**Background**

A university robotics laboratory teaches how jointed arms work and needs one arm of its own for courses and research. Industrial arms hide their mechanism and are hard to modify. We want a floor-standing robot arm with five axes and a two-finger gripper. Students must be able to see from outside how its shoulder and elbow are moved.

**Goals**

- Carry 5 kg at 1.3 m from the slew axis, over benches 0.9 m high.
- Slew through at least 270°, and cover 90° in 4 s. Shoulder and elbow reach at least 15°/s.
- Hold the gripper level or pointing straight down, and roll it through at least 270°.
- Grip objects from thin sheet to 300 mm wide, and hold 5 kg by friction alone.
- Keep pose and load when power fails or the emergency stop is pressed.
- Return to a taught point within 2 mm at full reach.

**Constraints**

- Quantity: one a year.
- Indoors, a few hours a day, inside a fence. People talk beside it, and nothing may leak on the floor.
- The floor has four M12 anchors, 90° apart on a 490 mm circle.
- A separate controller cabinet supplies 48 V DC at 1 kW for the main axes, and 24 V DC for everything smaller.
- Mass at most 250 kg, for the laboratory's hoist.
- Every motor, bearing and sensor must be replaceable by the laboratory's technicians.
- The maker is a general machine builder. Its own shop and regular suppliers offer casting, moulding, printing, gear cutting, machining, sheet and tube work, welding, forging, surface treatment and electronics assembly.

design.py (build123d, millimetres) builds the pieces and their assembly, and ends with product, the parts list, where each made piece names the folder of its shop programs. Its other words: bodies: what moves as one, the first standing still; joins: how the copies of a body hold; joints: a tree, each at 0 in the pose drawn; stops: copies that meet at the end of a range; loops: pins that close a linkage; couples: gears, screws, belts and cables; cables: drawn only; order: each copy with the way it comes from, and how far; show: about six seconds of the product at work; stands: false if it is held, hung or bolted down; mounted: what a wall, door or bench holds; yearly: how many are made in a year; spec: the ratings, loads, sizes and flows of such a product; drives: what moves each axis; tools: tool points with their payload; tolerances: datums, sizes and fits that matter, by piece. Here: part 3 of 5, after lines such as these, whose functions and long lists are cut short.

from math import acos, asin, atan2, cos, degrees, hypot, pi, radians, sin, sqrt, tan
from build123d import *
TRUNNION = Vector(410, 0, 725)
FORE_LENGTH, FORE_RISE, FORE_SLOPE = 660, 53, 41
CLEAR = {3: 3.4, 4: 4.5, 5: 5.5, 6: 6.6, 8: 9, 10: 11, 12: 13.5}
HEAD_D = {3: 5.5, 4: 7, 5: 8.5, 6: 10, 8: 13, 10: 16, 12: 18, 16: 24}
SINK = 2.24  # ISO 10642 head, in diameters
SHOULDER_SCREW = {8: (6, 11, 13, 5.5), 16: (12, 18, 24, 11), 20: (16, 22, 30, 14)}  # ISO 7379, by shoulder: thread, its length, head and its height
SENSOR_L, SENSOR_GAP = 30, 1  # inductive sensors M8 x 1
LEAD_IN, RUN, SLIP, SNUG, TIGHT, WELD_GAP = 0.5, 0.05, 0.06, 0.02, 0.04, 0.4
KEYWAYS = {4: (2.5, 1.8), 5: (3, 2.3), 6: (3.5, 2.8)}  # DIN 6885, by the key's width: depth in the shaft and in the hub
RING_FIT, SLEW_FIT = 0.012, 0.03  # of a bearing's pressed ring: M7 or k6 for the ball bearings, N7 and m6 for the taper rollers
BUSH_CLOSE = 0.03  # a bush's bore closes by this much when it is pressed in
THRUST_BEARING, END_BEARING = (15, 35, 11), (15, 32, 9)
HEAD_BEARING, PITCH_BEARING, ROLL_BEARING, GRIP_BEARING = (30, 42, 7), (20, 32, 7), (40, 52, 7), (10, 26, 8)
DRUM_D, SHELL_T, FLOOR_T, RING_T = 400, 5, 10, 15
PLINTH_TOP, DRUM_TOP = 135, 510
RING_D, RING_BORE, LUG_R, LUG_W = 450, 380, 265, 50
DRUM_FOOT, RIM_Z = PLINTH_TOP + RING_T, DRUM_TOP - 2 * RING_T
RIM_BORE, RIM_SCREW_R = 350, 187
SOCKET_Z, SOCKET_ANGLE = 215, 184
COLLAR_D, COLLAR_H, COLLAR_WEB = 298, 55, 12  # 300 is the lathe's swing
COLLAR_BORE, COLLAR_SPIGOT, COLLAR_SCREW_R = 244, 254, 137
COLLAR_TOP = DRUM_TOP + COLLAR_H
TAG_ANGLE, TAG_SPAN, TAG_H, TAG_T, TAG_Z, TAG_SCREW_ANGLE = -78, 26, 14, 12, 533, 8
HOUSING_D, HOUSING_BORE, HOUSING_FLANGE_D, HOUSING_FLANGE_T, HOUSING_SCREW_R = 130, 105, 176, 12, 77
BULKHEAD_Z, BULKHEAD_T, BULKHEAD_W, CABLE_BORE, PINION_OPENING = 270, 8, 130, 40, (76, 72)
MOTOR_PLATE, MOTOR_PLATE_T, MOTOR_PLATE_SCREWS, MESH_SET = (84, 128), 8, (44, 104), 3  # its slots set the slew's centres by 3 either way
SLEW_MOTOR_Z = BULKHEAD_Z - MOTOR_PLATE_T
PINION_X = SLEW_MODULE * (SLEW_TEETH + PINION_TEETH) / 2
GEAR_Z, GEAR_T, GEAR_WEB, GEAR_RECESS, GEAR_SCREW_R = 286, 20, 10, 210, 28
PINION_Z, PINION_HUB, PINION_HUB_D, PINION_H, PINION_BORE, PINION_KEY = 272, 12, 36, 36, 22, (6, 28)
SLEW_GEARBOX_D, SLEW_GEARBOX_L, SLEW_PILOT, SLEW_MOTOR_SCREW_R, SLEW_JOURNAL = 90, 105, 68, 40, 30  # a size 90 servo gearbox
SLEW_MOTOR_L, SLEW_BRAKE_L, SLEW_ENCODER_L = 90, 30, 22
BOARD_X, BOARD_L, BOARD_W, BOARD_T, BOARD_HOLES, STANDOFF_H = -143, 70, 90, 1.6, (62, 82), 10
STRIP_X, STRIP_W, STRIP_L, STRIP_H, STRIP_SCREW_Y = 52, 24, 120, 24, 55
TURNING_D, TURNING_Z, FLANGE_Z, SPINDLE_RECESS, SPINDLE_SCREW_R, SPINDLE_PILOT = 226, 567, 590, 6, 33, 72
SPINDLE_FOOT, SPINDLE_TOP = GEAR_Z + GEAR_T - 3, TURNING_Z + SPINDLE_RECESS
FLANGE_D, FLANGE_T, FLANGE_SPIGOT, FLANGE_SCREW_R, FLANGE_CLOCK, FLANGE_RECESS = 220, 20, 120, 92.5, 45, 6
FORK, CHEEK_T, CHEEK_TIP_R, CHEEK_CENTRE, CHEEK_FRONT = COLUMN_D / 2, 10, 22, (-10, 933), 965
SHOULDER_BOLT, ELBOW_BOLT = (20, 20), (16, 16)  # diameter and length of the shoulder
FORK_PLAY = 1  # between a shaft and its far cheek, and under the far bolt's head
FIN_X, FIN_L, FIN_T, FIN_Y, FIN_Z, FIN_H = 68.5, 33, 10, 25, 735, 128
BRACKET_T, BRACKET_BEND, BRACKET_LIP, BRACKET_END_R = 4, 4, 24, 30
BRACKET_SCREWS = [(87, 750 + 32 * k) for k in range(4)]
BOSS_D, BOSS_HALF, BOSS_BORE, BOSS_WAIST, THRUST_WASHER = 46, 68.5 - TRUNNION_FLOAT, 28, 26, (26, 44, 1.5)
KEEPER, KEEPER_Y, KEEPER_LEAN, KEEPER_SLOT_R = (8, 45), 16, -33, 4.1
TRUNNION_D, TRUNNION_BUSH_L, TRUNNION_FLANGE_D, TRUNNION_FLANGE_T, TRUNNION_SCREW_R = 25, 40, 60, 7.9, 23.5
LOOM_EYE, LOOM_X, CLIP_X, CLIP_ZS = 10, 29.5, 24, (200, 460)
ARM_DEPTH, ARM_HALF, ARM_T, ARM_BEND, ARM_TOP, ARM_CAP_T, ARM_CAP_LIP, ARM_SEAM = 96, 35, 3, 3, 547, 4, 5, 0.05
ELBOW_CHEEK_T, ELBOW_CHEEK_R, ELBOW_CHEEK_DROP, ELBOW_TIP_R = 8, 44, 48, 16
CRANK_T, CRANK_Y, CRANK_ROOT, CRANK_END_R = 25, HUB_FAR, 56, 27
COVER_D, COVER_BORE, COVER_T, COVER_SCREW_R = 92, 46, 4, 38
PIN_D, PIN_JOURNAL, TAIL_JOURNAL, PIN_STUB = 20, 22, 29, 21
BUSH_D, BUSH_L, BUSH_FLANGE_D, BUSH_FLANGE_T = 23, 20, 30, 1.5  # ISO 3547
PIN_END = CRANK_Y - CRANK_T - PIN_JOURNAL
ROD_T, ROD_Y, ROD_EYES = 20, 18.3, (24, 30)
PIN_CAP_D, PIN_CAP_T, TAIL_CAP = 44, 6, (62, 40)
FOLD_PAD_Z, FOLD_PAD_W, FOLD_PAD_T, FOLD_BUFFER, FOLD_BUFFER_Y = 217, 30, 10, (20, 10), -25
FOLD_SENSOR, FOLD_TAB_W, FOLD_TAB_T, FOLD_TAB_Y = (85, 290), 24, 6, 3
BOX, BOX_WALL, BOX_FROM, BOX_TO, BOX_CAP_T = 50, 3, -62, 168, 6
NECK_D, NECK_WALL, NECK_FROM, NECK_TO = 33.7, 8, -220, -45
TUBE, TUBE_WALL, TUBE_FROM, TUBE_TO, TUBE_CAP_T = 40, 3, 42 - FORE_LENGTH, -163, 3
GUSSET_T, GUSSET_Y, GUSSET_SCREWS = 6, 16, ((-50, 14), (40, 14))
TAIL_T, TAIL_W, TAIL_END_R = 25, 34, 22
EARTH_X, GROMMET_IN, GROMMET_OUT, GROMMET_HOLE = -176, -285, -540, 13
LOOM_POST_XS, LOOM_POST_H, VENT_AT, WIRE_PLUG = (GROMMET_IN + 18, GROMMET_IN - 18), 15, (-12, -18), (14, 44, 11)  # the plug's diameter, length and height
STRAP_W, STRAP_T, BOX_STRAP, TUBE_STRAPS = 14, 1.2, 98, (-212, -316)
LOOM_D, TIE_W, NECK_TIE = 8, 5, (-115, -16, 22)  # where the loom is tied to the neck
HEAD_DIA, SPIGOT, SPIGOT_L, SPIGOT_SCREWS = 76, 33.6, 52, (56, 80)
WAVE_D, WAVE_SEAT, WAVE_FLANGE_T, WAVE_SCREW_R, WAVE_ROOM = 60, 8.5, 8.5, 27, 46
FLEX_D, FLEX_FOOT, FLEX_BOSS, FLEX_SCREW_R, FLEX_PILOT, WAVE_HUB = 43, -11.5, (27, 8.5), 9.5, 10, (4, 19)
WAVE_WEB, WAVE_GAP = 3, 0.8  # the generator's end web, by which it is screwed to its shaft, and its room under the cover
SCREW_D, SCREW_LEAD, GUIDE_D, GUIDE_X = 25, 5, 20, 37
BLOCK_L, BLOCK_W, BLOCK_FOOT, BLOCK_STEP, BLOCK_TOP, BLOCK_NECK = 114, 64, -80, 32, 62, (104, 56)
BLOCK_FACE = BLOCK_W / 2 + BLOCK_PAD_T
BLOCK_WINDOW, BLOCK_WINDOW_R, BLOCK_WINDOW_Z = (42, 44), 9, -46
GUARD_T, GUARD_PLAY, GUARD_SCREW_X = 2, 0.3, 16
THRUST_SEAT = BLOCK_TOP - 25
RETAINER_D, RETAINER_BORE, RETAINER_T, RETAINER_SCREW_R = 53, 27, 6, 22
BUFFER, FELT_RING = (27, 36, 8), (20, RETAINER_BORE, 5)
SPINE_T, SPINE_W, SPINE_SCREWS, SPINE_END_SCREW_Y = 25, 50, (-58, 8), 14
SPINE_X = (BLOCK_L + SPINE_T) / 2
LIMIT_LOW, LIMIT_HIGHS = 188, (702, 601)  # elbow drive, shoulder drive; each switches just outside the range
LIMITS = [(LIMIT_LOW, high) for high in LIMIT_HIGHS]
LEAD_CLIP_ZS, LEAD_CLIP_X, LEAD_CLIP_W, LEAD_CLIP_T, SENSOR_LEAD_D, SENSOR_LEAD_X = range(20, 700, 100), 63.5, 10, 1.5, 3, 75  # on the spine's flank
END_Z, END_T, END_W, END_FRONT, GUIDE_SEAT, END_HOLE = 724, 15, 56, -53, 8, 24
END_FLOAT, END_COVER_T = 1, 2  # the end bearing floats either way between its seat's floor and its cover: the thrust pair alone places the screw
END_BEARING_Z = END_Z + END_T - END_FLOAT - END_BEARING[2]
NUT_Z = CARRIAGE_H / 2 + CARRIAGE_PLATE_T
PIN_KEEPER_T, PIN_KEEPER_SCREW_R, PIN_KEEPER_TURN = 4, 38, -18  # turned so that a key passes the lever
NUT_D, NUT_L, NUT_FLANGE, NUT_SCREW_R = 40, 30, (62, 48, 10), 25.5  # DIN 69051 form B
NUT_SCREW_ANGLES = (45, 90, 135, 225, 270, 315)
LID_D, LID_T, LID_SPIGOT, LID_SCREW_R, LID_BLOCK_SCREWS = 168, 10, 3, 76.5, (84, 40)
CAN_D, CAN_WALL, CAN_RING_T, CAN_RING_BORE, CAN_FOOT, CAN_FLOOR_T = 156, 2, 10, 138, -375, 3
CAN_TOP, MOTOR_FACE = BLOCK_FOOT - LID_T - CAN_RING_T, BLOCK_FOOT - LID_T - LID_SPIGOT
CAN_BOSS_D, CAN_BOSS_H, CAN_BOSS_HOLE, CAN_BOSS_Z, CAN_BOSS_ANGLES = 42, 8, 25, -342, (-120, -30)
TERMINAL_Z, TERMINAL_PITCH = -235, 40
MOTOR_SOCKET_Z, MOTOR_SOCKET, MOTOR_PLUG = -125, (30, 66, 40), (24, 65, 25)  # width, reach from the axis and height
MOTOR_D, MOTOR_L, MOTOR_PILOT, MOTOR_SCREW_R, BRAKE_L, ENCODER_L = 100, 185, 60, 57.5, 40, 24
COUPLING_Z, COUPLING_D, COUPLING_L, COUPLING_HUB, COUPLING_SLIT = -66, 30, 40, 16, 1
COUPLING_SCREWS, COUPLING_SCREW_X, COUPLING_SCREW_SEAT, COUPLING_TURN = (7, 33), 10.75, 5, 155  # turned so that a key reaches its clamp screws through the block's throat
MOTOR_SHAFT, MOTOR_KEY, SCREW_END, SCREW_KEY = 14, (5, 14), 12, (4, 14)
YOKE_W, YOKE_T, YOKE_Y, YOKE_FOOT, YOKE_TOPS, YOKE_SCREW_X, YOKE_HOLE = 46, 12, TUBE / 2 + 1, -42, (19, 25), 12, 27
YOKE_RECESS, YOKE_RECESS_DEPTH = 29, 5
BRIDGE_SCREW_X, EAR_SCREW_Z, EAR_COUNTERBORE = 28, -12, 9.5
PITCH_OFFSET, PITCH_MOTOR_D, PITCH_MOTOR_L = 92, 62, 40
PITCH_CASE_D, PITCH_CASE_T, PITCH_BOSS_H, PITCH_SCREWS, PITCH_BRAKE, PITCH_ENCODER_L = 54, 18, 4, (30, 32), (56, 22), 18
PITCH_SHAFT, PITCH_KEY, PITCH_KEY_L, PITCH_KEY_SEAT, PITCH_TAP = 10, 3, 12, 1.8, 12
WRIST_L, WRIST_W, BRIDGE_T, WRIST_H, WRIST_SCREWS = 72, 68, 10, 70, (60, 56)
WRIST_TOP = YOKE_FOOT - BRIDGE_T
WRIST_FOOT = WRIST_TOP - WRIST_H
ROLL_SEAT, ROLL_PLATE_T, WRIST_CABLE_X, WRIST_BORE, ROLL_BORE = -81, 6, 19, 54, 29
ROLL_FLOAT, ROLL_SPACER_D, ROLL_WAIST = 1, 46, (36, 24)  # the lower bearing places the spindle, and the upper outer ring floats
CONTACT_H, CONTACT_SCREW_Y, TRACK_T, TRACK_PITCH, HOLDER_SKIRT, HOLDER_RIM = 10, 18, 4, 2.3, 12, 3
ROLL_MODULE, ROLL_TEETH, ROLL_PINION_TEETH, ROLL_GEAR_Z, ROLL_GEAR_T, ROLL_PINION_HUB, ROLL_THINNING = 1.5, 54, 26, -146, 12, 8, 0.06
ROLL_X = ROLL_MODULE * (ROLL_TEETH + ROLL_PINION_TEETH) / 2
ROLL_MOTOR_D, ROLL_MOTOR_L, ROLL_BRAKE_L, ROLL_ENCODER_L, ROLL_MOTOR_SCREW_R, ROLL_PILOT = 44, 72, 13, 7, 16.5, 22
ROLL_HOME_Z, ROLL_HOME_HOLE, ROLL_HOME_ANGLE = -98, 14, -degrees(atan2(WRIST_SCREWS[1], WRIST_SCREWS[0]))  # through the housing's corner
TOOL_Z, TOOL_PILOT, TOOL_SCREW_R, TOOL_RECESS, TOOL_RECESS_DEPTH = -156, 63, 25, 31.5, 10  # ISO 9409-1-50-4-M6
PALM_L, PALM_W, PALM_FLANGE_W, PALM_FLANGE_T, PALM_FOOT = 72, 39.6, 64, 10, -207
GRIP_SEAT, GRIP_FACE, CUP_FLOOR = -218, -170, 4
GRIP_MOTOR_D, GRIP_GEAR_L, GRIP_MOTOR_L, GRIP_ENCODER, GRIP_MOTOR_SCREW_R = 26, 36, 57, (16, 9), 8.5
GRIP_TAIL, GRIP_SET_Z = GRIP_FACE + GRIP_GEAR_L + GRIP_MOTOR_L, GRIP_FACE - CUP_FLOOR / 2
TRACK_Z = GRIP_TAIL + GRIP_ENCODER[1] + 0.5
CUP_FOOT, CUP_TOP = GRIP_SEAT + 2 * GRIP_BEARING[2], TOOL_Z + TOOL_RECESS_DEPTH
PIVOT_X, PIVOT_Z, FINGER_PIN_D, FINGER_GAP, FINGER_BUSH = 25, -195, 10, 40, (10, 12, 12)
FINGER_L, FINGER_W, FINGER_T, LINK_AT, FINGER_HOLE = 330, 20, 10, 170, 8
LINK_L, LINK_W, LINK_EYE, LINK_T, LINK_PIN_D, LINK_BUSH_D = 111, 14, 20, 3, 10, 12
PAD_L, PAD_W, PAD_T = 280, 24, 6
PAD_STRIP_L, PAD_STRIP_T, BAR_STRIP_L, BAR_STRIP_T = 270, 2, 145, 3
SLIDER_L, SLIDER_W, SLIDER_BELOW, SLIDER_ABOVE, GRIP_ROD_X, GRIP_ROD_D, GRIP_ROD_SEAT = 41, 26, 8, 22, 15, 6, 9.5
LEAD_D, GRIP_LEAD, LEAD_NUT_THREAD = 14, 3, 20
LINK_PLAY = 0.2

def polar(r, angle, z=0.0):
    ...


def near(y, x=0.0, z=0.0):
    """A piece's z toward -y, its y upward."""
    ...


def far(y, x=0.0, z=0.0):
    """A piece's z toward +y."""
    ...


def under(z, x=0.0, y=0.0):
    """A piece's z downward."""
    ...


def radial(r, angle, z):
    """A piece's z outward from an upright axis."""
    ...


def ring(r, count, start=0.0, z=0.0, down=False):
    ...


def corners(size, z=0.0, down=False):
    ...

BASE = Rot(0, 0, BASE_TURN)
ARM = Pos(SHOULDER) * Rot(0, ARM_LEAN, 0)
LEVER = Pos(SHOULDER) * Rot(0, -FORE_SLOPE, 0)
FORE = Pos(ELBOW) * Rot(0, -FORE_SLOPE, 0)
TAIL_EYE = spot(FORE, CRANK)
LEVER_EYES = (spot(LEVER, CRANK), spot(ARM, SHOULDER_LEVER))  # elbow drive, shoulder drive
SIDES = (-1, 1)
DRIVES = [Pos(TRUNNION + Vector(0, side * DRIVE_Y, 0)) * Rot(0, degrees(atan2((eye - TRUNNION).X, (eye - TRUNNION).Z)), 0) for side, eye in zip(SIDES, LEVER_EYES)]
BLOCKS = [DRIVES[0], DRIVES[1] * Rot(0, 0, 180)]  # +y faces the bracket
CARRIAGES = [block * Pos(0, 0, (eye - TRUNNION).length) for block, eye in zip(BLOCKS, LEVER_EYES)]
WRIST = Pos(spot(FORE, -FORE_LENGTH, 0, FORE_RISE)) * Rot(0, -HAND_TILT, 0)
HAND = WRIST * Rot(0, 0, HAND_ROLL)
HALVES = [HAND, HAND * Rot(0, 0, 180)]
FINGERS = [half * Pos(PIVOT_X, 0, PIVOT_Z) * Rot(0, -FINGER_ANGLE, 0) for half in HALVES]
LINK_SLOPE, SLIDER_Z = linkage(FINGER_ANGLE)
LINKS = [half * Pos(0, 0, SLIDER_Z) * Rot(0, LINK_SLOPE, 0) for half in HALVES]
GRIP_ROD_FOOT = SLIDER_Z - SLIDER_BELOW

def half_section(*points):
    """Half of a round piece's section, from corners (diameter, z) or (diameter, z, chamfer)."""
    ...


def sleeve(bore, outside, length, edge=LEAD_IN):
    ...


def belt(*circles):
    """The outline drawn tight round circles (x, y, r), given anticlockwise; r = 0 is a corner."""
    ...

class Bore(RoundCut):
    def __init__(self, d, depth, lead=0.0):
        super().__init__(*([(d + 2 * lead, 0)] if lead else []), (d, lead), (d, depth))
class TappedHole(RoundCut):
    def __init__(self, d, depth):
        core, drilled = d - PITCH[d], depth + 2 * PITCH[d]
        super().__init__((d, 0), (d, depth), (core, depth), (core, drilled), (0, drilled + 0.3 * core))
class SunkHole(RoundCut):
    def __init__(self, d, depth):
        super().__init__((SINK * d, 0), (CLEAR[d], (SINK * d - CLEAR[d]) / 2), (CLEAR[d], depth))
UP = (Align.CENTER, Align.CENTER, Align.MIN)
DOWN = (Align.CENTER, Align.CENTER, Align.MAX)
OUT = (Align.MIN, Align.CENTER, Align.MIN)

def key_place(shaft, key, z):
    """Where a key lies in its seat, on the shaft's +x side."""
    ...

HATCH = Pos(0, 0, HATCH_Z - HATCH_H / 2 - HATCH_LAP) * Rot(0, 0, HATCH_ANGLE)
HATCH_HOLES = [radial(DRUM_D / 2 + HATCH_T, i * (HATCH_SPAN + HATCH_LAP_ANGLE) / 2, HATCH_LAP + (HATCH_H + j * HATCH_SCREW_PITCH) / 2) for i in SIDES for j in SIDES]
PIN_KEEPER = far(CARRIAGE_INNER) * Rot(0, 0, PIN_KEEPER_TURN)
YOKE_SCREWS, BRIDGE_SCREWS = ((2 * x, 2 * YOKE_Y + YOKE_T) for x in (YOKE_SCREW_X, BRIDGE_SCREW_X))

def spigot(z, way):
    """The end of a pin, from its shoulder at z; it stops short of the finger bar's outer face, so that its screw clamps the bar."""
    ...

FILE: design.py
def make_link_pin():
    """Stands between a finger's two bars, with a link on each neck."""
    neck, body, half = LINK_PIN_D - RUN, SLIDER_W / 2, FINGER_GAP / 2
    with BuildPart() as part:
        revolve(half_section(*spigot(-half, -1), (neck, -half), (neck, -body), (LINK_W, -body, 0.3), (LINK_W, body, 0.3), (neck, body), (neck, half), *spigot(half, 1)), Axis.Z)
        with Locations(Pos(0, 0, half + FINGER_T - 0.5), under(0.5 - half - FINGER_T)):
            TappedHole(5, 13)
    return part.part


PAD_SCREW_Y = (FINGER_GAP + FINGER_T) / 2


def make_pad():
    with BuildPart() as part:
        with BuildSketch():
            RectangleRounded(PAD_W, PAD_L, 5)
        extrude(amount=PAD_T)
        with Locations([(0, s * PAD_SCREW_Y, PAD_T) for s in SIDES]):
            SunkHole(5, PAD_T)
    return part.part


def make_screw(standard, d, length):
    head = HEAD_D[d]
    button = {4: 7.6, 5: 9.5, 6: 10.5, 8: 14}.get(d)
    shank = [(0, -length), (d, -length, 0.1 * d if d < 6 else 0.6)]
    profile, top, key = {
        "ISO4762": ([(d, 0), (head, 0), (head, d, 0.1 * d)], d, 0.8 * d),
        "ISO10642": ([(d, (d - SINK * d) / 2), (SINK * d, 0)], 0, 0.63 * d),
        "ISO7380": ([(d, 0), (button, 0), (button, 0.08 * d), (1.5 * d, 0.3 * d), (0.85 * d, 0.55 * d)], 0.55 * d, 0.6 * d),
        "ISO7380-2": ([(d, 0), (2.36 * d, 0), (2.36 * d, 0.2 * d), (button, 0.2 * d), (1.5 * d, 0.4 * d), (0.85 * d, 0.55 * d)], 0.55 * d, 0.6 * d),
        "ISO4026": ([(d, 0)], 0, 0.5 * d),
        "ISO4017": ([(d, 0)], 0, 0),
    }[standard]
    with BuildPart() as part:
        revolve(half_section(*shank, *profile, (0, top)), Axis.Z)
        with BuildSketch(Plane.XY.offset(top)):
            RegularPolygon((key or head) / 2, 6, major_radius=False)
        extrude(amount=-0.4 * d if key else 0.625 * d, mode=Mode.SUBTRACT if key else Mode.ADD)
    return part.part


def make_shoulder_screw(d, length):
    size, thread_l, head, height = SHOULDER_SCREW[d]
    with BuildPart() as part:
        revolve(half_section((0, -length - thread_l), (size, -length - thread_l, 0.6), (size, -length), (d - 0.03, -length, 0.3), (d - 0.03, 0), (head, 0), (head, height, 0.1 * height), (0, height)), Axis.Z)
        with BuildSketch(Plane.XY.offset(height)):
            RegularPolygon(d / 4, 6, major_radius=False)
        extrude(amount=-height / 2, mode=Mode.SUBTRACT)
    return part.part


def make_keeper_nut():
    with BuildPart() as part:
        with BuildSketch():
            RegularPolygon(5, 6, major_radius=False)
        extrude(amount=5.2)
        Cylinder(4.5, 7, align=UP)
        Cylinder(3, 7, align=UP, mode=Mode.SUBTRACT)
    return part.part


def make_post_nut():
    with BuildPart() as part:
        with BuildSketch():
            RegularPolygon(4, 6, major_radius=False)
            Circle(2.5, mode=Mode.SUBTRACT)
        extrude(amount=4.7)
    return part.part


def make_dowel(d, length):
    with BuildPart() as part:
        Cylinder(d / 2, length, align=UP)
        chamfer(part.edges().filter_by(GeomType.CIRCLE), d / 10)
    return part.part


def make_sleeve(bore, outside, length, edge=0.0):
    with BuildPart() as part:
        revolve(sleeve(bore, outside, length, edge), Axis.Z)
    return part.part


def make_rings(bore, outside, width, taper=0):
    """A bearing's inner and outer ring; a cone is wider at the top by taper."""
    low = bore + 0.32 * (outside - bore)
    high = low + taper
    return (make_round((bore, 0, 0.3), (low, 0), (high, width), (bore, width, 0.3)),
            make_round((low + 0.1, 0), (outside, 0, 0.3), (outside, width, 0.3), (high + 0.1, width)))


def make_locknut(thread, pitch, outside, height, face):
    """DIN 981; its face bears on z = 0."""
    with BuildPart() as part:
        revolve(half_section((thread, 0), (face, 0), (outside, height / 4), (outside, height), (thread, height)), Axis.Z)
        with PolarLocations(outside / 2, 4):
            Box(outside / 14, outside / 9, 2 * height, mode=Mode.SUBTRACT)
    return part.part


def make_round(*points):
    with BuildPart() as part:
        revolve(half_section(*points), Axis.Z)
    return part.part


def make_slew_motor():
    return make_round((0, 0), (76, 0), (76, SLEW_MOTOR_L, 3), (0, SLEW_MOTOR_L))


def make_slew_brake():
    return make_round((0, 0), (66, 0), (66, SLEW_BRAKE_L, 2), (0, SLEW_BRAKE_L))


def make_slew_encoder():
    return make_round((0, 0), (52, 0), (52, SLEW_ENCODER_L, 2), (0, SLEW_ENCODER_L))


def make_grease_nipple():
    with BuildPart() as part:
        revolve(half_section((2, -5.5), (6, -5.5, 0.5), (6, 1), (4.5, 6), (6.5, 8.5), (4, 10.5), (2, 10.5)), Axis.Z)
        with BuildSketch():
            RegularPolygon(3.5, 6, major_radius=False)
            Circle(1, mode=Mode.SUBTRACT)
        extrude(amount=3)
    return part.part


def make_link_bush():
    return make_round((PIN_D, -BUSH_L), (BUSH_D, -BUSH_L, LEAD_IN), (BUSH_D, 0), (BUSH_FLANGE_D, 0), (BUSH_FLANGE_D, BUSH_FLANGE_T), (PIN_D, BUSH_FLANGE_T, LEAD_IN))


def make_fold_buffer():
    d, height = FOLD_BUFFER
    return make_round((0, -8), (6, -8, 0.5), (6, 0), (d, 0), (d, height, 1), (0, height))


def make_sensor():
    return make_round((0, -SENSOR_L), (8, -SENSOR_L), (8, 0), (0, 0))


def make_grommet(bore, hole, wall):
    return make_round((bore, -wall - 1), (hole + 2, -wall - 1, 0.5), (hole + 2, -wall), (hole, -wall), (hole, 0), (hole + 7, 0), (hole + 7, 4, 2), (bore, 4))


def make_drive_brake():
    return make_round((14.1, 0), (86, 0), (86, BRAKE_L, 2), (14.1, BRAKE_L))


def make_drive_encoder():
    return make_round((14.1, 0), (56, 0), (56, ENCODER_L, 2), (0, ENCODER_L), (0, ENCODER_L - 8), (14.1, ENCODER_L - 8))


def make_can_plug():
    return make_round((0, -8), (20, -8), (20, 0), (32, 0), (32, 4, 1.5), (0, 4))


def make_pitch_brake():
    d, length = PITCH_BRAKE
    return make_round((0, 0), (d, 0), (d, length, 2), (0, length))


def make_pitch_encoder():
    return make_round((0, 0), (36, 0), (36, PITCH_ENCODER_L, 2), (0, PITCH_ENCODER_L))


def make_roll_brake():
    return make_round((0, 0), (ROLL_MOTOR_D - 4, 0), (ROLL_MOTOR_D - 4, ROLL_BRAKE_L, 1), (0, ROLL_BRAKE_L))


def make_roll_encoder():
    return make_round((0, 0), (ROLL_MOTOR_D - 10, 0), (ROLL_MOTOR_D - 10, ROLL_ENCODER_L, 1), (0, ROLL_ENCODER_L))


def make_track_disc():
    return make_round((0, 0), (GRIP_MOTOR_D, 0), (GRIP_MOTOR_D, TRACK_T, 0.3), (0, TRACK_T))


def make_contact_block():
    """Hangs under z = 0; its six sprung pins are drawn pressed in by 1, as they stand on the track disc."""
    d = WRIST_BORE - RUN
    with BuildPart() as part:
        revolve(half_section((0, -CONTACT_H), (d, -CONTACT_H, 1), (d, 0), (0, 0)), Axis.Z)
        with Locations([polar(TRACK_PITCH * k, 120 * k) for k in range(6)]):
            Cylinder(0.75, WRIST_TOP - TRACK_Z - TRACK_T, align=DOWN)
        with Locations(ring(CONTACT_SCREW_Y, 2, 90, -CONTACT_H, True)):
            SunkHole(3, CONTACT_H)
    return part.part


def make_finger_bush():
    bore, outside, length = FINGER_BUSH
    return make_sleeve(bore, outside + BUSH_CLOSE, length, 0.2)


def make_lead_nut():
    return make_round((LEAD_D + RUN, -14), (LEAD_NUT_THREAD, -14, 0.5), (LEAD_NUT_THREAD, 0), (LEAD_NUT_THREAD + 1, 0), (LEAD_NUT_THREAD + 1, 3), (LEAD_D + RUN, 3))


def make_key(width, length):
    with BuildPart() as part:
        Box(width, width, length, align=OUT)
    return part.part


def make_gland(thread, flats, cap, height, bore):
    with BuildPart() as part:
        revolve(half_section((bore, -8), (thread, -8), (thread, 0), (thread, 5.5), (cap, 5.5, 1), (cap, height, 0.25 * (cap - bore)), (bore, height)), Axis.Z)
        with BuildSketch():
            RegularPolygon(flats / 2, 6, major_radius=False)
            Circle(bore / 2, mode=Mode.SUBTRACT)
        extrude(amount=3.5)
    return part.part


def make_sensor_nut():
    with BuildPart() as part:
        with BuildSketch():
            RegularPolygon(6.5, 6, major_radius=False)
            Circle(4, mode=Mode.SUBTRACT)
        extrude(amount=3)
    return part.part


def make_standoff():
    with BuildPart() as part:
        with BuildSketch():
            RegularPolygon(2.75, 6, major_radius=False)
        extrude(amount=STANDOFF_H)
        Cylinder(1.5, 6, align=DOWN)
        with Locations((0, 0, STANDOFF_H)):
            Bore(3, 7)
    return part.part


def make_slew_gearbox():
    bore = SLEW_JOURNAL + RUN
    with BuildPart() as part:
        revolve(half_section((0, -SLEW_GEARBOX_L), (SLEW_GEARBOX_D, -SLEW_GEARBOX_L, 1), (SLEW_GEARBOX_D, 0, 1), (SLEW_PILOT, 0), (SLEW_PILOT, MOTOR_PLATE_T, LEAD_IN), (bore, MOTOR_PLATE_T),
                             (bore, -30), (50.1, -30), (50.1, -40.2), (0, -40.2)), Axis.Z)
        with Locations(ring(SLEW_MOTOR_SCREW_R, 4, 45)):
            Bore(6, 15)
    return part.part


PINION_KEY_AT = key_place(PINION_BORE, PINION_KEY, PINION_Z + 4 - SLEW_MOTOR_Z)


def make_slew_output():
    """The pinion stands on its shoulder."""
    d, shoulder = PINION_BORE - SNUG, PINION_Z - SLEW_MOTOR_Z
    with BuildPart() as part:
        revolve(half_section((0, -40.1), (50, -40.1), (50, -30.1), (SLEW_JOURNAL, -30.1), (SLEW_JOURNAL, shoulder), (d, shoulder), (d, shoulder + PINION_H, 1), (0, shoulder + PINION_H)), Axis.Z)
        with Locations(PINION_KEY_AT):
            add(make_key(*PINION_KEY), mode=Mode.SUBTRACT)
    return part.part


SCREW_FOOT, MOTOR_SHAFT_TOP = COUPLING_Z + COUPLING_L / 2 + 2, COUPLING_Z + COUPLING_L / 2 - 2
SCREW_KEY_AT, MOTOR_KEY_AT = key_place(SCREW_END, SCREW_KEY, SCREW_FOOT + 2), key_place(MOTOR_SHAFT, MOTOR_KEY, COUPLING_Z + 2 - MOTOR_FACE)


def make_ball_screw():
    """Ends machined by its supplier: 15 mm journals, M15 x 1, and a 12 mm coupling seat with a keyway."""
    journal, shoulder = THRUST_BEARING[0], THRUST_SEAT + 2 * THRUST_BEARING[2]
    neck, neck_end, seat, top = FELT_RING[0], BLOCK_TOP + RETAINER_T + 2, END_BEARING[0] + RING_FIT, END_BEARING_Z + END_BEARING[2]
    with BuildPart() as part:
        revolve(half_section((0, SCREW_FOOT), (SCREW_END, SCREW_FOOT, LEAD_IN), (SCREW_END, THRUST_SEAT - 10), (journal, THRUST_SEAT - 10, LEAD_IN), (journal, shoulder), (neck, shoulder), (neck, neck_end),
                             (SCREW_D, neck_end, 1), (SCREW_D, END_Z - 5, 1), (19, END_Z - 5), (19, END_BEARING_Z), (seat, END_BEARING_Z), (seat, top, LEAD_IN), (0, top)), Axis.Z)
        with Locations(SCREW_KEY_AT):
            add(make_key(*SCREW_KEY), mode=Mode.SUBTRACT)
    return part.part


def make_ball_nut():
    with BuildPart() as part:
        with BuildSketch():
            Circle(NUT_FLANGE[0] / 2)
            Rectangle(NUT_FLANGE[1], NUT_FLANGE[0], mode=Mode.INTERSECT)
        extrude(amount=NUT_FLANGE[2])
        Cylinder(NUT_D / 2, NUT_L, align=DOWN)
        Cylinder((SCREW_D + RUN) / 2, 3 * NUT_L, mode=Mode.SUBTRACT)
        with Locations([polar(NUT_SCREW_R, a, NUT_FLANGE[2]) for a in NUT_SCREW_ANGLES]):
            Bore(CLEAR[6], NUT_FLANGE[2])
    return part.part


def clamp_screws(y):
    """Across the coupling's two slits, which lie opposite the keys."""
    return [far(y, -COUPLING_SCREW_X, z) for z in COUPLING_SCREWS]


def make_coupling():
    """Each hub is keyed, and slit so that its screw clamps it on the shaft; the spider is not drawn."""
    d, hub, middle = COUPLING_D, COUPLING_HUB, COUPLING_L / 2
    with BuildPart() as part:
        revolve(half_section((MOTOR_SHAFT, 0, LEAD_IN), (d, 0, 1), (d, hub), (d - 3, hub), (d - 3, COUPLING_L - hub), (d, COUPLING_L - hub), (d, COUPLING_L, 1), (SCREW_END, COUPLING_L, LEAD_IN),
                             (SCREW_END, middle), (MOTOR_SHAFT, middle)), Axis.Z)
        for end, shaft, (key, _) in ((Pos(0, 0, 0), MOTOR_SHAFT, MOTOR_KEY), (under(COUPLING_L), SCREW_END, SCREW_KEY)):
            with Locations(end):
                Box(shaft / 2 + KEYWAYS[key][1], key, middle, align=OUT, mode=Mode.SUBTRACT)
                Box(d, COUPLING_SLIT, hub - COUPLING_SLIT, align=(Align.MAX, Align.CENTER, Align.MIN), mode=Mode.SUBTRACT)
            with Locations(end * Pos(0, 0, hub - COUPLING_SLIT)):
                Box(d, d, COUPLING_SLIT, align=(Align.MAX, Align.CENTER, Align.MAX), mode=Mode.SUBTRACT)
        with Locations(clamp_screws(d / 2)):
            Bore(6, d / 2 - COUPLING_SCREW_SEAT)
            Bore(CLEAR[3], d / 2)
            Bore(3, d)
    return part.part


def make_drive_motor():
    with BuildPart() as part:
        with BuildSketch():
            Rectangle(MOTOR_D, MOTOR_D)
            Circle(66, mode=Mode.INTERSECT)
        extrude(amount=-12)
        revolve(half_section((14.05, -MOTOR_L), (MOTOR_D, -MOTOR_L, 4), (MOTOR_D, 0), (MOTOR_PILOT - 0.02, 0), (MOTOR_PILOT - 0.02, 3), (14.05, 3)), Axis.Z)
        revolve(half_section((0, 3), (14.05, 3), (14.05, -25), (61, -25), (61, 25 - MOTOR_L), (0, 25 - MOTOR_L)), Axis.Z, mode=Mode.SUBTRACT)
        with Locations(ring(MOTOR_SCREW_R, 4, 45)):
            Bore(6, 12)
    return part.part

def make_drive_rotor():
    top, foot = MOTOR_SHAFT_TOP - MOTOR_FACE, -MOTOR_L - BRAKE_L - ENCODER_L / 2
    with BuildPart() as part:
        revolve(half_section((0, foot), (MOTOR_SHAFT, foot), (MOTOR_SHAFT, 25.1 - MOTOR_L), (60, 25.1 - MOTOR_L), (60, -25.1), (MOTOR_SHAFT, -25.1), (MOTOR_SHAFT, top, LEAD_IN), (0, top)), Axis.Z)
        with Locations(MOTOR_KEY_AT):
            add(make_key(*MOTOR_KEY), mode=Mode.SUBTRACT)
    return part.part


def make_drive_socket():
    """The motor's terminal box, with the keyed plug under it; the can's ring passes over both."""
    with BuildPart() as part:
        for (width, reach, height), z in ((MOTOR_SOCKET, 0), (MOTOR_PLUG, -MOTOR_SOCKET[2])):
            with Locations((0, 0, z)):
                Box(width, reach, height, align=(Align.CENTER, Align.MIN, Align.MAX))
        Cylinder(MOTOR_D / 2, MOTOR_L, mode=Mode.SUBTRACT)
    return part.part


def make_terminal_block():
    """Its back, on z = 0, follows the can's wall."""
    r = CAN_D / 2 - CAN_WALL
    with BuildPart() as part:
        Box(TERMINAL_PITCH + 20, 20, 14, align=DOWN)
        with Locations((0, 0, -r)):
            Cylinder(r, 2 * TERMINAL_PITCH, rotation=(0, 90, 0), mode=Mode.INTERSECT)
        with Locations([(s * TERMINAL_PITCH / 2, 0) for s in SIDES]):
            Bore(5, 11)
    return part.part


def make_terminal_strip():
    with BuildPart() as part:
        Box(STRIP_W, STRIP_L, STRIP_H, align=DOWN)
        with Locations([(0, s * STRIP_SCREW_Y) for s in SIDES]):
            Bore(CLEAR[6], STRIP_H)
    return part.part


def make_pitch_case():
    """z runs outward from the far yoke plate, y down the gripper; the motor lies beside the wrist housing."""
    with BuildPart() as part:
        Cylinder(PITCH_CASE_D / 2 - 1, PITCH_BOSS_H, align=UP)
        Cylinder((YOKE_HOLE - RUN) / 2, 2, align=DOWN)
        extrude(Pos(0, 0, PITCH_BOSS_H) * belt((0, 0, PITCH_CASE_D / 2), (0, PITCH_OFFSET, PITCH_MOTOR_D / 2 + 1)), PITCH_CASE_T, dir=(0, 0, 1))
        with Locations((0, PITCH_OFFSET, PITCH_BOSS_H + PITCH_CASE_T)):
            add(make_round((0, 0), (PITCH_MOTOR_D, 0), (PITCH_MOTOR_D, PITCH_MOTOR_L, 3), (0, PITCH_MOTOR_L)))
        revolve(half_section((0, -2), (PITCH_SHAFT + RUN, -2), (PITCH_SHAFT + RUN, 6), (34, 6), (34, 18.2), (0, 18.2)), Axis.Z, mode=Mode.SUBTRACT)
        with Locations(corners(PITCH_SCREWS, 0, True)):
            Bore(4, 12)
    return part.part


PITCH_END = WAVE_HUB[0] - YOKE_Y - YOKE_T
PITCH_KEY_AT = Pos(PITCH_SHAFT / 2 - PITCH_KEY_SEAT, 0, PITCH_END + 2)


def make_pitch_output():
    end, d = PITCH_END, PITCH_SHAFT - SNUG
    with BuildPart() as part:
        revolve(half_section((0, end), (d, end, 1), (d, 6.1), (33.9, 6.1), (33.9, 18.1), (0, 18.1)), Axis.Z)
        with Locations(PITCH_KEY_AT):
            Box(PITCH_KEY, PITCH_KEY, PITCH_KEY_L, align=OUT, mode=Mode.SUBTRACT)
        with Locations(under(end)):
            Bore(4, PITCH_TAP)
    return part.part


WAVE_FACE, WAVE_TEETH_TOP = WAVE_SEAT + WAVE_FLANGE_T, WAVE_SEAT + 6.5


def make_circular_spline():
    """With the input cover, whose nose carries the far yoke's bearing; its teeth are not drawn."""
    nose, outside, face = PITCH_BEARING[0], WAVE_D - 0.02, TUBE / 2
    with BuildPart() as part:
        revolve(half_section((FLEX_D + 0.2, WAVE_SEAT), (outside, WAVE_SEAT, 0.3), (outside, WAVE_FACE), (47, WAVE_FACE), (47, face), (nose + 3.5, face), (nose + 3.5, YOKE_Y), (nose, YOKE_Y),
                             (nose, YOKE_Y + PITCH_BEARING[2], LEAD_IN), (13.5, YOKE_Y + PITCH_BEARING[2]), (13.5, WAVE_HUB[1] + WAVE_GAP), (19, WAVE_HUB[1] + WAVE_GAP), (19, WAVE_TEETH_TOP + WAVE_GAP),
                             (FLEX_D + 0.2, WAVE_TEETH_TOP + WAVE_GAP)), Axis.Z)
        with Locations(ring(WAVE_SCREW_R, 12, 15, WAVE_FACE)):
            Bore(CLEAR[3], WAVE_FLANGE_T)
    return part.part


def make_flexspline():
    boss, top, floor = FLEX_BOSS[0], FLEX_FOOT + FLEX_BOSS[1], FLEX_FOOT + 2.5
    with BuildPart() as part:
        revolve(half_section((FLEX_PILOT, FLEX_FOOT), (boss, FLEX_FOOT), (boss, floor), (FLEX_D, floor), (FLEX_D, WAVE_TEETH_TOP), (FLEX_D - 1, WAVE_TEETH_TOP), (FLEX_D - 1, floor + 0.5),
                             (boss, floor + 0.5), (boss, top), (FLEX_PILOT, top)), Axis.Z)
        with Locations(ring(FLEX_SCREW_R, 6, 0, top)):
            Bore(5, FLEX_BOSS[1])
    return part.part


def make_wave_generator():
    """Its hub is keyed, and shut by a web that a screw draws against the shaft's end; the screw goes in through the flexspline's pilot bore."""
    (seat, top), cam = WAVE_HUB, FLEX_D - 1.1
    foot = seat - WAVE_WEB
    with BuildPart() as part:
        revolve(half_section((CLEAR[4], foot), (18, foot, LEAD_IN), (18, WAVE_SEAT), (cam, WAVE_SEAT), (cam, WAVE_TEETH_TOP), (18, WAVE_TEETH_TOP), (18, top), (PITCH_SHAFT, top, LEAD_IN),
                             (PITCH_SHAFT, seat), (CLEAR[4], seat)), Axis.Z)
        with Locations((0, 0, seat)):
            Box(PITCH_SHAFT / 2 + 1.4, PITCH_KEY, top, align=OUT, mode=Mode.SUBTRACT)
    return part.part


def small_gearmotor(outside, pilot, shaft, holes, screw):
    """The case, from the corners of its outside; the shaft leaves toward -z."""
    with BuildPart() as part:
        revolve(half_section((shaft + RUN, -2), (pilot - SNUG, -2), (pilot - SNUG, 0), *outside, (0, outside[-1][1]), (0, 20.2), (shaft + 4.1, 20.2), (shaft + 4.1, 14), (shaft + RUN, 14)), Axis.Z)
        with Locations(holes):
            Bore(screw, 10)
    return part.part


def make_roll_gearmotor():
    d, length = ROLL_MOTOR_D, ROLL_MOTOR_L
    return small_gearmotor([(d, 0, LEAD_IN), (d, length / 2), (d - 2, length / 2), (d - 2, length, 1)], ROLL_PILOT, 12, ring(ROLL_MOTOR_SCREW_R, 4, 45, 0, True), 4)


def make_grip_gearmotor():
    """Three planetary stages, a motor with an ironless rotor and graphite brushes, and its encoder."""
    d, (encoder, encoder_l), tail = GRIP_MOTOR_D, GRIP_ENCODER, GRIP_TAIL - GRIP_FACE
    seam = [(d, GRIP_GEAR_L - 0.5), (d - 1, GRIP_GEAR_L), (d, GRIP_GEAR_L + 0.5)]
    return small_gearmotor([(d, 0, LEAD_IN), *seam, (d, tail, 0.3), (encoder, tail), (encoder, tail + encoder_l, LEAD_IN)], 10, 6, ring(GRIP_MOTOR_SCREW_R, 2, 0, 0, True), 3)


def make_small_output(shaft, length, seat, seat_l, flat):
    shoulder = [(seat, seat_l - length), (shaft, seat_l - length)] if seat < shaft else []
    with BuildPart() as part:
        revolve(half_section((0, -length), (seat, -length, 0.3), *shoulder, (shaft, 14.1), (shaft + 4, 14.1), (shaft + 4, 20.1), (0, 20.1)), Axis.Z)
        with Locations((seat / 2, 0, -length)):
            Box(2 * flat, seat, seat_l, align=UP, mode=Mode.SUBTRACT)
    return part.part


GRIP_COUPLING_Z, GRIP_COUPLING_L = CUP_FOOT + 6, 18


def make_lead_screw():
    """Tr14 x 3, whose 10.5 mm root leaves a whole 10 mm journal and M10 x 0.75; a pressed collar is the bearings' shoulder, and the 6 mm end has a flat."""
    journal, top = GRIP_BEARING[0], GRIP_COUPLING_Z + GRIP_COUPLING_L / 2 - 1
    with BuildPart() as part:
        revolve(half_section((0, GRIP_ROD_FOOT), (LEAD_D, GRIP_ROD_FOOT, 1), (LEAD_D, GRIP_SEAT - 3), (LEAD_D + 1, GRIP_SEAT - 3), (LEAD_D + 1, GRIP_SEAT), (journal, GRIP_SEAT),
                             (journal, GRIP_COUPLING_Z, LEAD_IN), (6, GRIP_COUPLING_Z), (6, top, 0.3), (0, top)), Axis.Z)
        with Locations((3, 0, GRIP_COUPLING_Z)):
            Box(1, 6, GRIP_COUPLING_L, align=UP, mode=Mode.SUBTRACT)
    return part.part


def make_grip_coupling():
    with BuildPart() as part:
        with BuildSketch():
            Circle(3)
            with Locations((3, 0)):
                Rectangle(1, 6, mode=Mode.SUBTRACT)
        extrude(amount=GRIP_COUPLING_L)
    with BuildPart() as body:
        Cylinder(8.5, GRIP_COUPLING_L, align=UP)
        add(part.part, mode=Mode.SUBTRACT)
    return body.part


def make_strap(size, cable):
    """Round a square tube along x, with a loop for a cable on top."""
    with BuildPart() as part:
        for grow, mode in ((STRAP_T, Mode.ADD), (0, Mode.SUBTRACT)):
            with BuildSketch(Plane.YZ):
                RectangleRounded(size + 2 * grow, size + 2 * grow, TUBE_WALL + 0.5 + grow)
                with Locations((-size / 4, size / 2)):
                    SlotOverall(2 * (cable + grow), cable + 2 * grow, rotation=90)
            extrude(amount=STRAP_W / 2, both=True, mode=mode)
    return part.part


def make_boss_strap():
    """Round the trunnion boss along y, with an upright eye that the loom slides in."""
    with BuildPart() as part:
        for grow, mode in ((STRAP_T, Mode.ADD), (0, Mode.SUBTRACT)):
            Cylinder(BOSS_D / 2 + grow, STRAP_W, rotation=(90, 0, 0), mode=mode)
            with Locations((LOOM_X, 0)):
                Cylinder(LOOM_EYE / 2 + grow, STRAP_W, mode=mode)
    return part.part


def make_cable_clip():
    """Holds two 6 mm leads along y."""
    with BuildPart() as part:
        Box(25, STRAP_W, 1, align=UP)
        Box(17, STRAP_W, 8.5, align=UP)
        with Locations((0, 0, 1)):
            Box(14, STRAP_W, 6.2, align=UP, mode=Mode.SUBTRACT)
    return part.part


def make_lead_clip():
    """A half saddle about its screw hole; it pinches two sensor leads that run along y."""
    reach, width, height = SENSOR_LEAD_X - LEAD_CLIP_X, 2 * SENSOR_LEAD_D + 0.6, SENSOR_LEAD_D
    with BuildPart() as part:
        Cylinder(LEAD_CLIP_W / 2, LEAD_CLIP_T, align=UP)
        Box(reach, LEAD_CLIP_W, LEAD_CLIP_T, align=OUT)
        with Locations((reach, 0)):
            Box(width + 2 * LEAD_CLIP_T, LEAD_CLIP_W, height + LEAD_CLIP_T, align=UP)
            Box(width, LEAD_CLIP_W, height, align=UP, mode=Mode.SUBTRACT)
        Cylinder(CLEAR[4] / 2, LEAD_CLIP_T, align=UP, mode=Mode.SUBTRACT)
    return part.part


def make_neck_tie():
    """Round the forearm's neck and the loom, along x."""
    _, y, z = NECK_TIE
    with BuildPart() as part:
        for grow, mode in ((STRAP_T, Mode.ADD), (0, Mode.SUBTRACT)):
            with BuildSketch(Plane.YZ):
                add(belt((0, 0, NECK_D / 2 + grow), (y, z, LOOM_D / 2 + grow)))
            extrude(amount=TIE_W / 2, both=True, mode=mode)
    return part.part


def make_wire_plug():
    """Along x, on two feet that stand astride a strap."""
    d, length, height = WIRE_PLUG
    with BuildPart() as part:
        with Locations((0, 0, height)):
            Cylinder(d / 2, length, rotation=(0, 90, 0))
        chamfer(part.edges().filter_by(GeomType.CIRCLE), 2)
        with GridLocations(2 * STRAP_W, 0, 2, 1):
            Box(10, 10, height, align=UP)
    return part.part


def make_pad_strip():
    with BuildPart() as part:
        Box(PAD_STRIP_T, PAD_STRIP_L, PAD_T, align=(Align.MAX, Align.CENTER, Align.MIN))
    return part.part


def make_bar_strip():
    with BuildPart() as part:
        Box(BAR_STRIP_T, FINGER_T, BAR_STRIP_L, align=(Align.MAX, Align.CENTER, Align.MIN))
    return part.part


# ---- Fasteners: standard, thread, length and places. All screws and locknuts are set with medium threadlocker.
def each(frames, places):
    return [frame * place for frame in frames for place in places]


def both(y, x=0.0, z=0.0):
    """On the near and on the far side, facing outward."""
    return [near(-y, x, z), far(y, x, z)]


ALONG = FORE * Pos(0, 0, FORE_RISE)
LEVER_FACE = LEVER * near(CRANK_T - CRANK_Y)
LEVER_PINS = [Pos(LEVER_EYES[0]) * near(-PIN_END), Pos(LEVER_EYES[1]) * far(PIN_END)]
TAIL_PIN = Pos(TAIL_EYE) * far(-TAIL_T / 2 - TAIL_JOURNAL)
PIN_CAPS = [*each(LEVER_PINS, [under(0)]), Pos(TAIL_EYE) * far(TAIL_T / 2)]
HEAD, PITCH_GEAR, PITCH_DRIVE = ALONG * far(0, -FORE_LENGTH), WRIST * far(0), WRIST * far(YOKE_Y + YOKE_T)
PITCH_TAIL = PITCH_DRIVE * Pos(0, PITCH_OFFSET, PITCH_BOSS_H + PITCH_CASE_T + PITCH_MOTOR_L)
BOARD = Pos(BOARD_X, 0) * under(BULKHEAD_Z - STANDOFF_H)
SLEW_MOTOR = Pos(PINION_X, 0, SLEW_MOTOR_Z)
ROLL_MOTOR = WRIST * Pos(ROLL_X, 0, WRIST_FOOT)
DOWELS = [Pos(polar(GEAR_SCREW_R, 30, SPINDLE_FOOT - 7)), Pos(polar(SPINDLE_SCREW_R, 30, SPINDLE_TOP - 9)), Pos(polar(FLANGE_SCREW_R, FLANGE_CLOCK + 30, FLANGE_Z - 8))]
SOCKET = radial(DRUM_D / 2, SOCKET_ANGLE, SOCKET_Z)
TRUNNIONS = each(BLOCKS, [far(BLOCK_W / 2)])
CAN_BOSSES = each(DRIVES, [radial(CAN_D / 2, a, CAN_BOSS_Z) for a in CAN_BOSS_ANGLES])
SHAFTS = each(BLOCKS, [Rot(0, 0, COUPLING_TURN)])
LEAD_CLIPS = [[drive * far(SPINE_W / 2, LEAD_CLIP_X, z) for z in LEAD_CLIP_ZS if z < high] for drive, high in zip(DRIVES, LIMIT_HIGHS)]
GUARDS = each(BLOCKS, [near(GUARD_T - BLOCK_FACE, 0, BLOCK_WINDOW_Z)])
LIMIT_PLACES = [drive * radial(0, 0, z) for drive, heights in zip(DRIVES, LIMITS) for z in heights]
TERMINALS = each(DRIVES, [radial(CAN_D / 2 - CAN_WALL, CAN_BOSS_ANGLES[0], TERMINAL_Z)])
KEEPERS = [Pos(TRUNNION) * Rot(0, KEEPER_LEAN, 0) * Pos(0, s * KEEPER_Y) for s in SIDES]
PIN_KEEPERS = each(CARRIAGES, [PIN_KEEPER])
FOLD_PAD = ARM * radial(ARM_DEPTH / 2, 0, FOLD_PAD_Z)
FOLD_FACE = ARM * near(SENSOR_GAP - ROD_Y, *FOLD_SENSOR)
ROLL_HOME = WRIST * radial(0, ROLL_HOME_ANGLE, ROLL_HOME_Z)
ROLL_HOME_FACE = ROLL_HOME * under(ROLL_SPACER_D / 2 + SENSOR_GAP)
INNER_LINKS, OUTER_LINKS = SLIDER_W / 2 + LINK_PLAY, FINGER_GAP / 2 - LINK_PLAY
LINK_PLACES = each(LINKS[:1], both(INNER_LINKS)) + each(LINKS[1:], [far(-OUTER_LINKS), near(OUTER_LINKS)])
SCREWS = {
    "Lug bolt": ("ISO4017", 12, 30, each([BASE], ring(LUG_R, 4, 0, DRUM_FOOT))),
    "Hatch screw": ("ISO7380", 5, 8, each([HATCH], HATCH_HOLES)),
    "Rim screw": ("ISO10642", 8, 30, ring(RIM_SCREW_R, 12, 15, DRUM_TOP)),
    "Collar screw": ("ISO4762", 8, 60, ring(COLLAR_SCREW_R, 12, 0, COLLAR_TOP - 10)),
    "Housing screw": ("ISO10642", 8, 25, ring(HOUSING_SCREW_R, 6, 0, COLLAR_TOP)),
    "Tag screw": ("ISO4762", 4, 12, [radial(COLLAR_D / 2 + TAG_T - 7, TAG_ANGLE + s * TAG_SCREW_ANGLE, TAG_Z) for s in SIDES]),
    "Slew motor screw": ("ISO4762", 6, 20, each([SLEW_MOTOR], ring(SLEW_MOTOR_SCREW_R, 4, 45, MOTOR_PLATE_T))),
    "Motor plate screw": ("ISO4762", 8, 18, each([SLEW_MOTOR], corners(MOTOR_PLATE_SCREWS, -1.6, True))),
    "Pinion screw": ("ISO4026", 5, 6, [Pos(PINION_X, 0) * radial(PINION_BORE / 2 + 5.99, 90, PINION_Z + PINION_HUB / 2)]),
    "Board screw": ("ISO4762", 3, 6, each([BOARD], corners(BOARD_HOLES, BOARD_T))),
    "Strip screw": ("ISO4762", 6, 30, [under(BULKHEAD_Z - STRIP_H, STRIP_X, s * STRIP_SCREW_Y) for s in SIDES]),
    "Gear screw": ("ISO4762", 8, 20, ring(GEAR_SCREW_R, 6, 0, GEAR_Z + GEAR_T - GEAR_WEB, True)),
    "Spindle screw": ("ISO4762", 8, 25, ring(SPINDLE_SCREW_R, 6, 0, FLANGE_Z - 4)),
    "Column screw": ("ISO4762", 10, 30, ring(FLANGE_SCREW_R, 6, FLANGE_CLOCK, FLANGE_Z + FLANGE_T - 10)),
    "Bracket screw": ("ISO4762", 8, 16, [both(FIN_Y + BRACKET_T, x, z)[k] for k in (0, 1) for x, z in BRACKET_SCREWS]),  # they hold the bracket true while it is welded
    "Cover screw": ("ISO10642", 4, 12, each([LEVER_FACE], ring(COVER_SCREW_R, 6, 0, CRANK_T + COVER_T))),
    "Pin screw": ("ISO7380", 8, 16, each([*PIN_CAPS, TAIL_PIN * under(0)], [Pos(0, 0, PIN_CAP_T)])),
    "Anchor screw": ("ISO4762", 6, 8, [FORE * both(GUSSET_Y + GUSSET_T, x, z)[k] for k in (0, 1) for x, z in GUSSET_SCREWS]),  # spare fixing points
    "Earth screw": ("ISO4762", 8, 12, [ALONG * near(-TUBE / 2, EARTH_X)]),
    "Vent screw": ("ISO4762", 6, 8, [ALONG * radial(BOX_TO + BOX_CAP_T, 0, 0) * Pos(*VENT_AT)]),
    "Loom post": ("ISO4762", 5, 20, [ALONG * Pos(x, 0, TUBE / 2 + LOOM_POST_H) for x in LOOM_POST_XS]),  # the loom is laced to them
    "Head screw": ("ISO7380", 8, 20, [ALONG * far(TUBE / 2, x - FORE_LENGTH) for x in SPIGOT_SCREWS]),
    "Trunnion screw": ("ISO4762", 5, 12, each(TRUNNIONS, ring(TRUNNION_SCREW_R, 4, 45, TRUNNION_FLANGE_T - 5.2))),
    "Retainer screw": ("ISO4762", 4, 16, each(DRIVES, ring(RETAINER_SCREW_R, 4, 45, BLOCK_TOP + RETAINER_T))),
    "Nut screw": ("ISO7380", 6, 25, each(CARRIAGES, [Pos(polar(NUT_SCREW_R, a, NUT_Z + NUT_FLANGE[2])) for a in NUT_SCREW_ANGLES])),
    "Spine screw": ("ISO7380", 8, 40, each(DRIVES, [radial(SPINE_X + SPINE_T / 2, 0, z) for z in SPINE_SCREWS])),
    "Rod stud": ("ISO4026", 10, 25, each(DRIVES, [Pos(s * GUIDE_X, 0, THRUST_SEAT + 12) for s in SIDES])),
    "Guide screw": ("ISO7380", 8, 20, each(DRIVES, [Pos(s * GUIDE_X, 0, END_Z + END_T + END_COVER_T) for s in SIDES])),
    "Pin keeper screw": ("ISO10642", 4, 12, each(PIN_KEEPERS, ring(PIN_KEEPER_SCREW_R, 2, 90, PIN_KEEPER_T))),
    "End screw": ("ISO7380", 6, 30, each(DRIVES, [Pos(SPINE_X, s * SPINE_END_SCREW_Y, END_Z + END_T) for s in SIDES])),
    "Lid screw": ("ISO10642", 6, 25, each(DRIVES, corners(LID_BLOCK_SCREWS, MOTOR_FACE, True))),
    "Motor screw": ("ISO4762", 6, 25, each(DRIVES, ring(MOTOR_SCREW_R, 4, 45, BLOCK_FOOT))),
    "Can screw": ("ISO4762", 6, 18, each(DRIVES, ring(LID_SCREW_R, 4, 45, BLOCK_FOOT))),
    "Coupling screw": ("ISO4762", 3, 12, each(each(SHAFTS, [Pos(0, 0, COUPLING_Z)]), clamp_screws(COUPLING_SCREW_SEAT))),
    "Lead clip screw": ("ISO7380", 4, 10, each(LEAD_CLIPS[0] + LEAD_CLIPS[1], [Pos(0, 0, LEAD_CLIP_T)])),
    "Guard screw": ("ISO10642", 3, 8, each(GUARDS, [Pos(s * GUARD_SCREW_X, 0, GUARD_T) for s in SIDES])),
    "Terminal screw": ("ISO7380", 5, 10, each(TERMINALS, [Pos(s * TERMINAL_PITCH / 2, 0, CAN_WALL) for s in SIDES])),
    "Pitch screw": ("ISO10642", 4, 20, each([PITCH_DRIVE], corners(PITCH_SCREWS, -YOKE_T, True))),
    "Spline screw": ("ISO4762", 3, 16, each([HEAD], ring(WAVE_SCREW_R, 12, 15, WAVE_FACE))),
    "Flexspline screw": ("ISO4762", 5, 25, each([PITCH_GEAR], ring(FLEX_SCREW_R, 6, 0, YOKE_RECESS_DEPTH - YOKE_Y - YOKE_T, True))),
    "Wave screw": ("ISO4762", 4, 12, [PITCH_GEAR * under(WAVE_HUB[0] - WAVE_WEB)]),
    "Contact screw": ("ISO10642", 3, 16, each([WRIST], ring(CONTACT_SCREW_Y, 2, 90, WRIST_TOP - CONTACT_H, True))),
    "Yoke screw": ("ISO10642", 5, 20, each([WRIST], corners(YOKE_SCREWS, WRIST_TOP, True))),
    "Bridge screw": ("ISO4762", 5, 20, each([WRIST], corners(BRIDGE_SCREWS, YOKE_FOOT)[:2])),
    "Ear screw": ("ISO4762", 5, 50, each([WRIST], corners(BRIDGE_SCREWS, EAR_SCREW_Z)[2:])),
    "Roll plate screw": ("ISO10642", 5, 16, each([WRIST], corners(WRIST_SCREWS, WRIST_FOOT - ROLL_PLATE_T, True))),
    "Roll motor screw": ("ISO10642", 4, 12, each([ROLL_MOTOR], ring(ROLL_MOTOR_SCREW_R, 4, 45, -ROLL_PLATE_T, True))),
    "Roll pinion screw": ("ISO4026", 5, 6, [WRIST * Pos(ROLL_X, 0) * radial(10, 0, ROLL_GEAR_Z - ROLL_PINION_HUB / 2)]),
    "Tool screw": ("ISO4762", 6, 20, each([HAND], ring(TOOL_SCREW_R, 4, 0, TOOL_Z - PALM_FLANGE_T, True))),
    "Grip motor screw": ("ISO4762", 3, 10, each([HAND], ring(GRIP_MOTOR_SCREW_R, 2, 0, GRIP_FACE - CUP_FLOOR, True))),
    "Cup screw": ("ISO4026", 4, 4, [HAND * near(-(TOOL_RECESS - RUN) / 2 - 4, 0, GRIP_SET_Z)]),
    "Rod screw": ("ISO7380", 4, 8, each(HALVES, [under(GRIP_ROD_FOOT, GRIP_ROD_X)])),
    "Link screw": ("ISO7380-2", 5, 6, each([HAND], both(FINGER_GAP / 2, 0, SLIDER_Z))),
    "Finger screw": ("ISO7380-2", 5, 12, each(FINGERS, [both(FINGER_GAP / 2 + FINGER_T, 0, z)[k] for k in (0, 1) for z in (0, -LINK_AT)])),
    "Pad screw": ("ISO10642", 5, 16, each(FINGERS, [under(-FINGER_L - PAD_T, 0, s * PAD_SCREW_Y) for s in SIDES])),
}
SHOULDER_SCREWS = {
    "Keeper screw": (*KEEPER, each(KEEPERS, [Pos(0, 0, BOSS_D / 2)])),
    "Shoulder bolt": (*SHOULDER_BOLT, [ARM * near(-FORK - CHEEK_T), ARM * far(FORK + CHEEK_T + FORK_PLAY)]),
    "Elbow bolt": (*ELBOW_BOLT, [FORE * near(-ARM_HALF - ELBOW_CHEEK_T), FORE * far(ARM_HALF + ELBOW_CHEEK_T + FORK_PLAY)]),
}
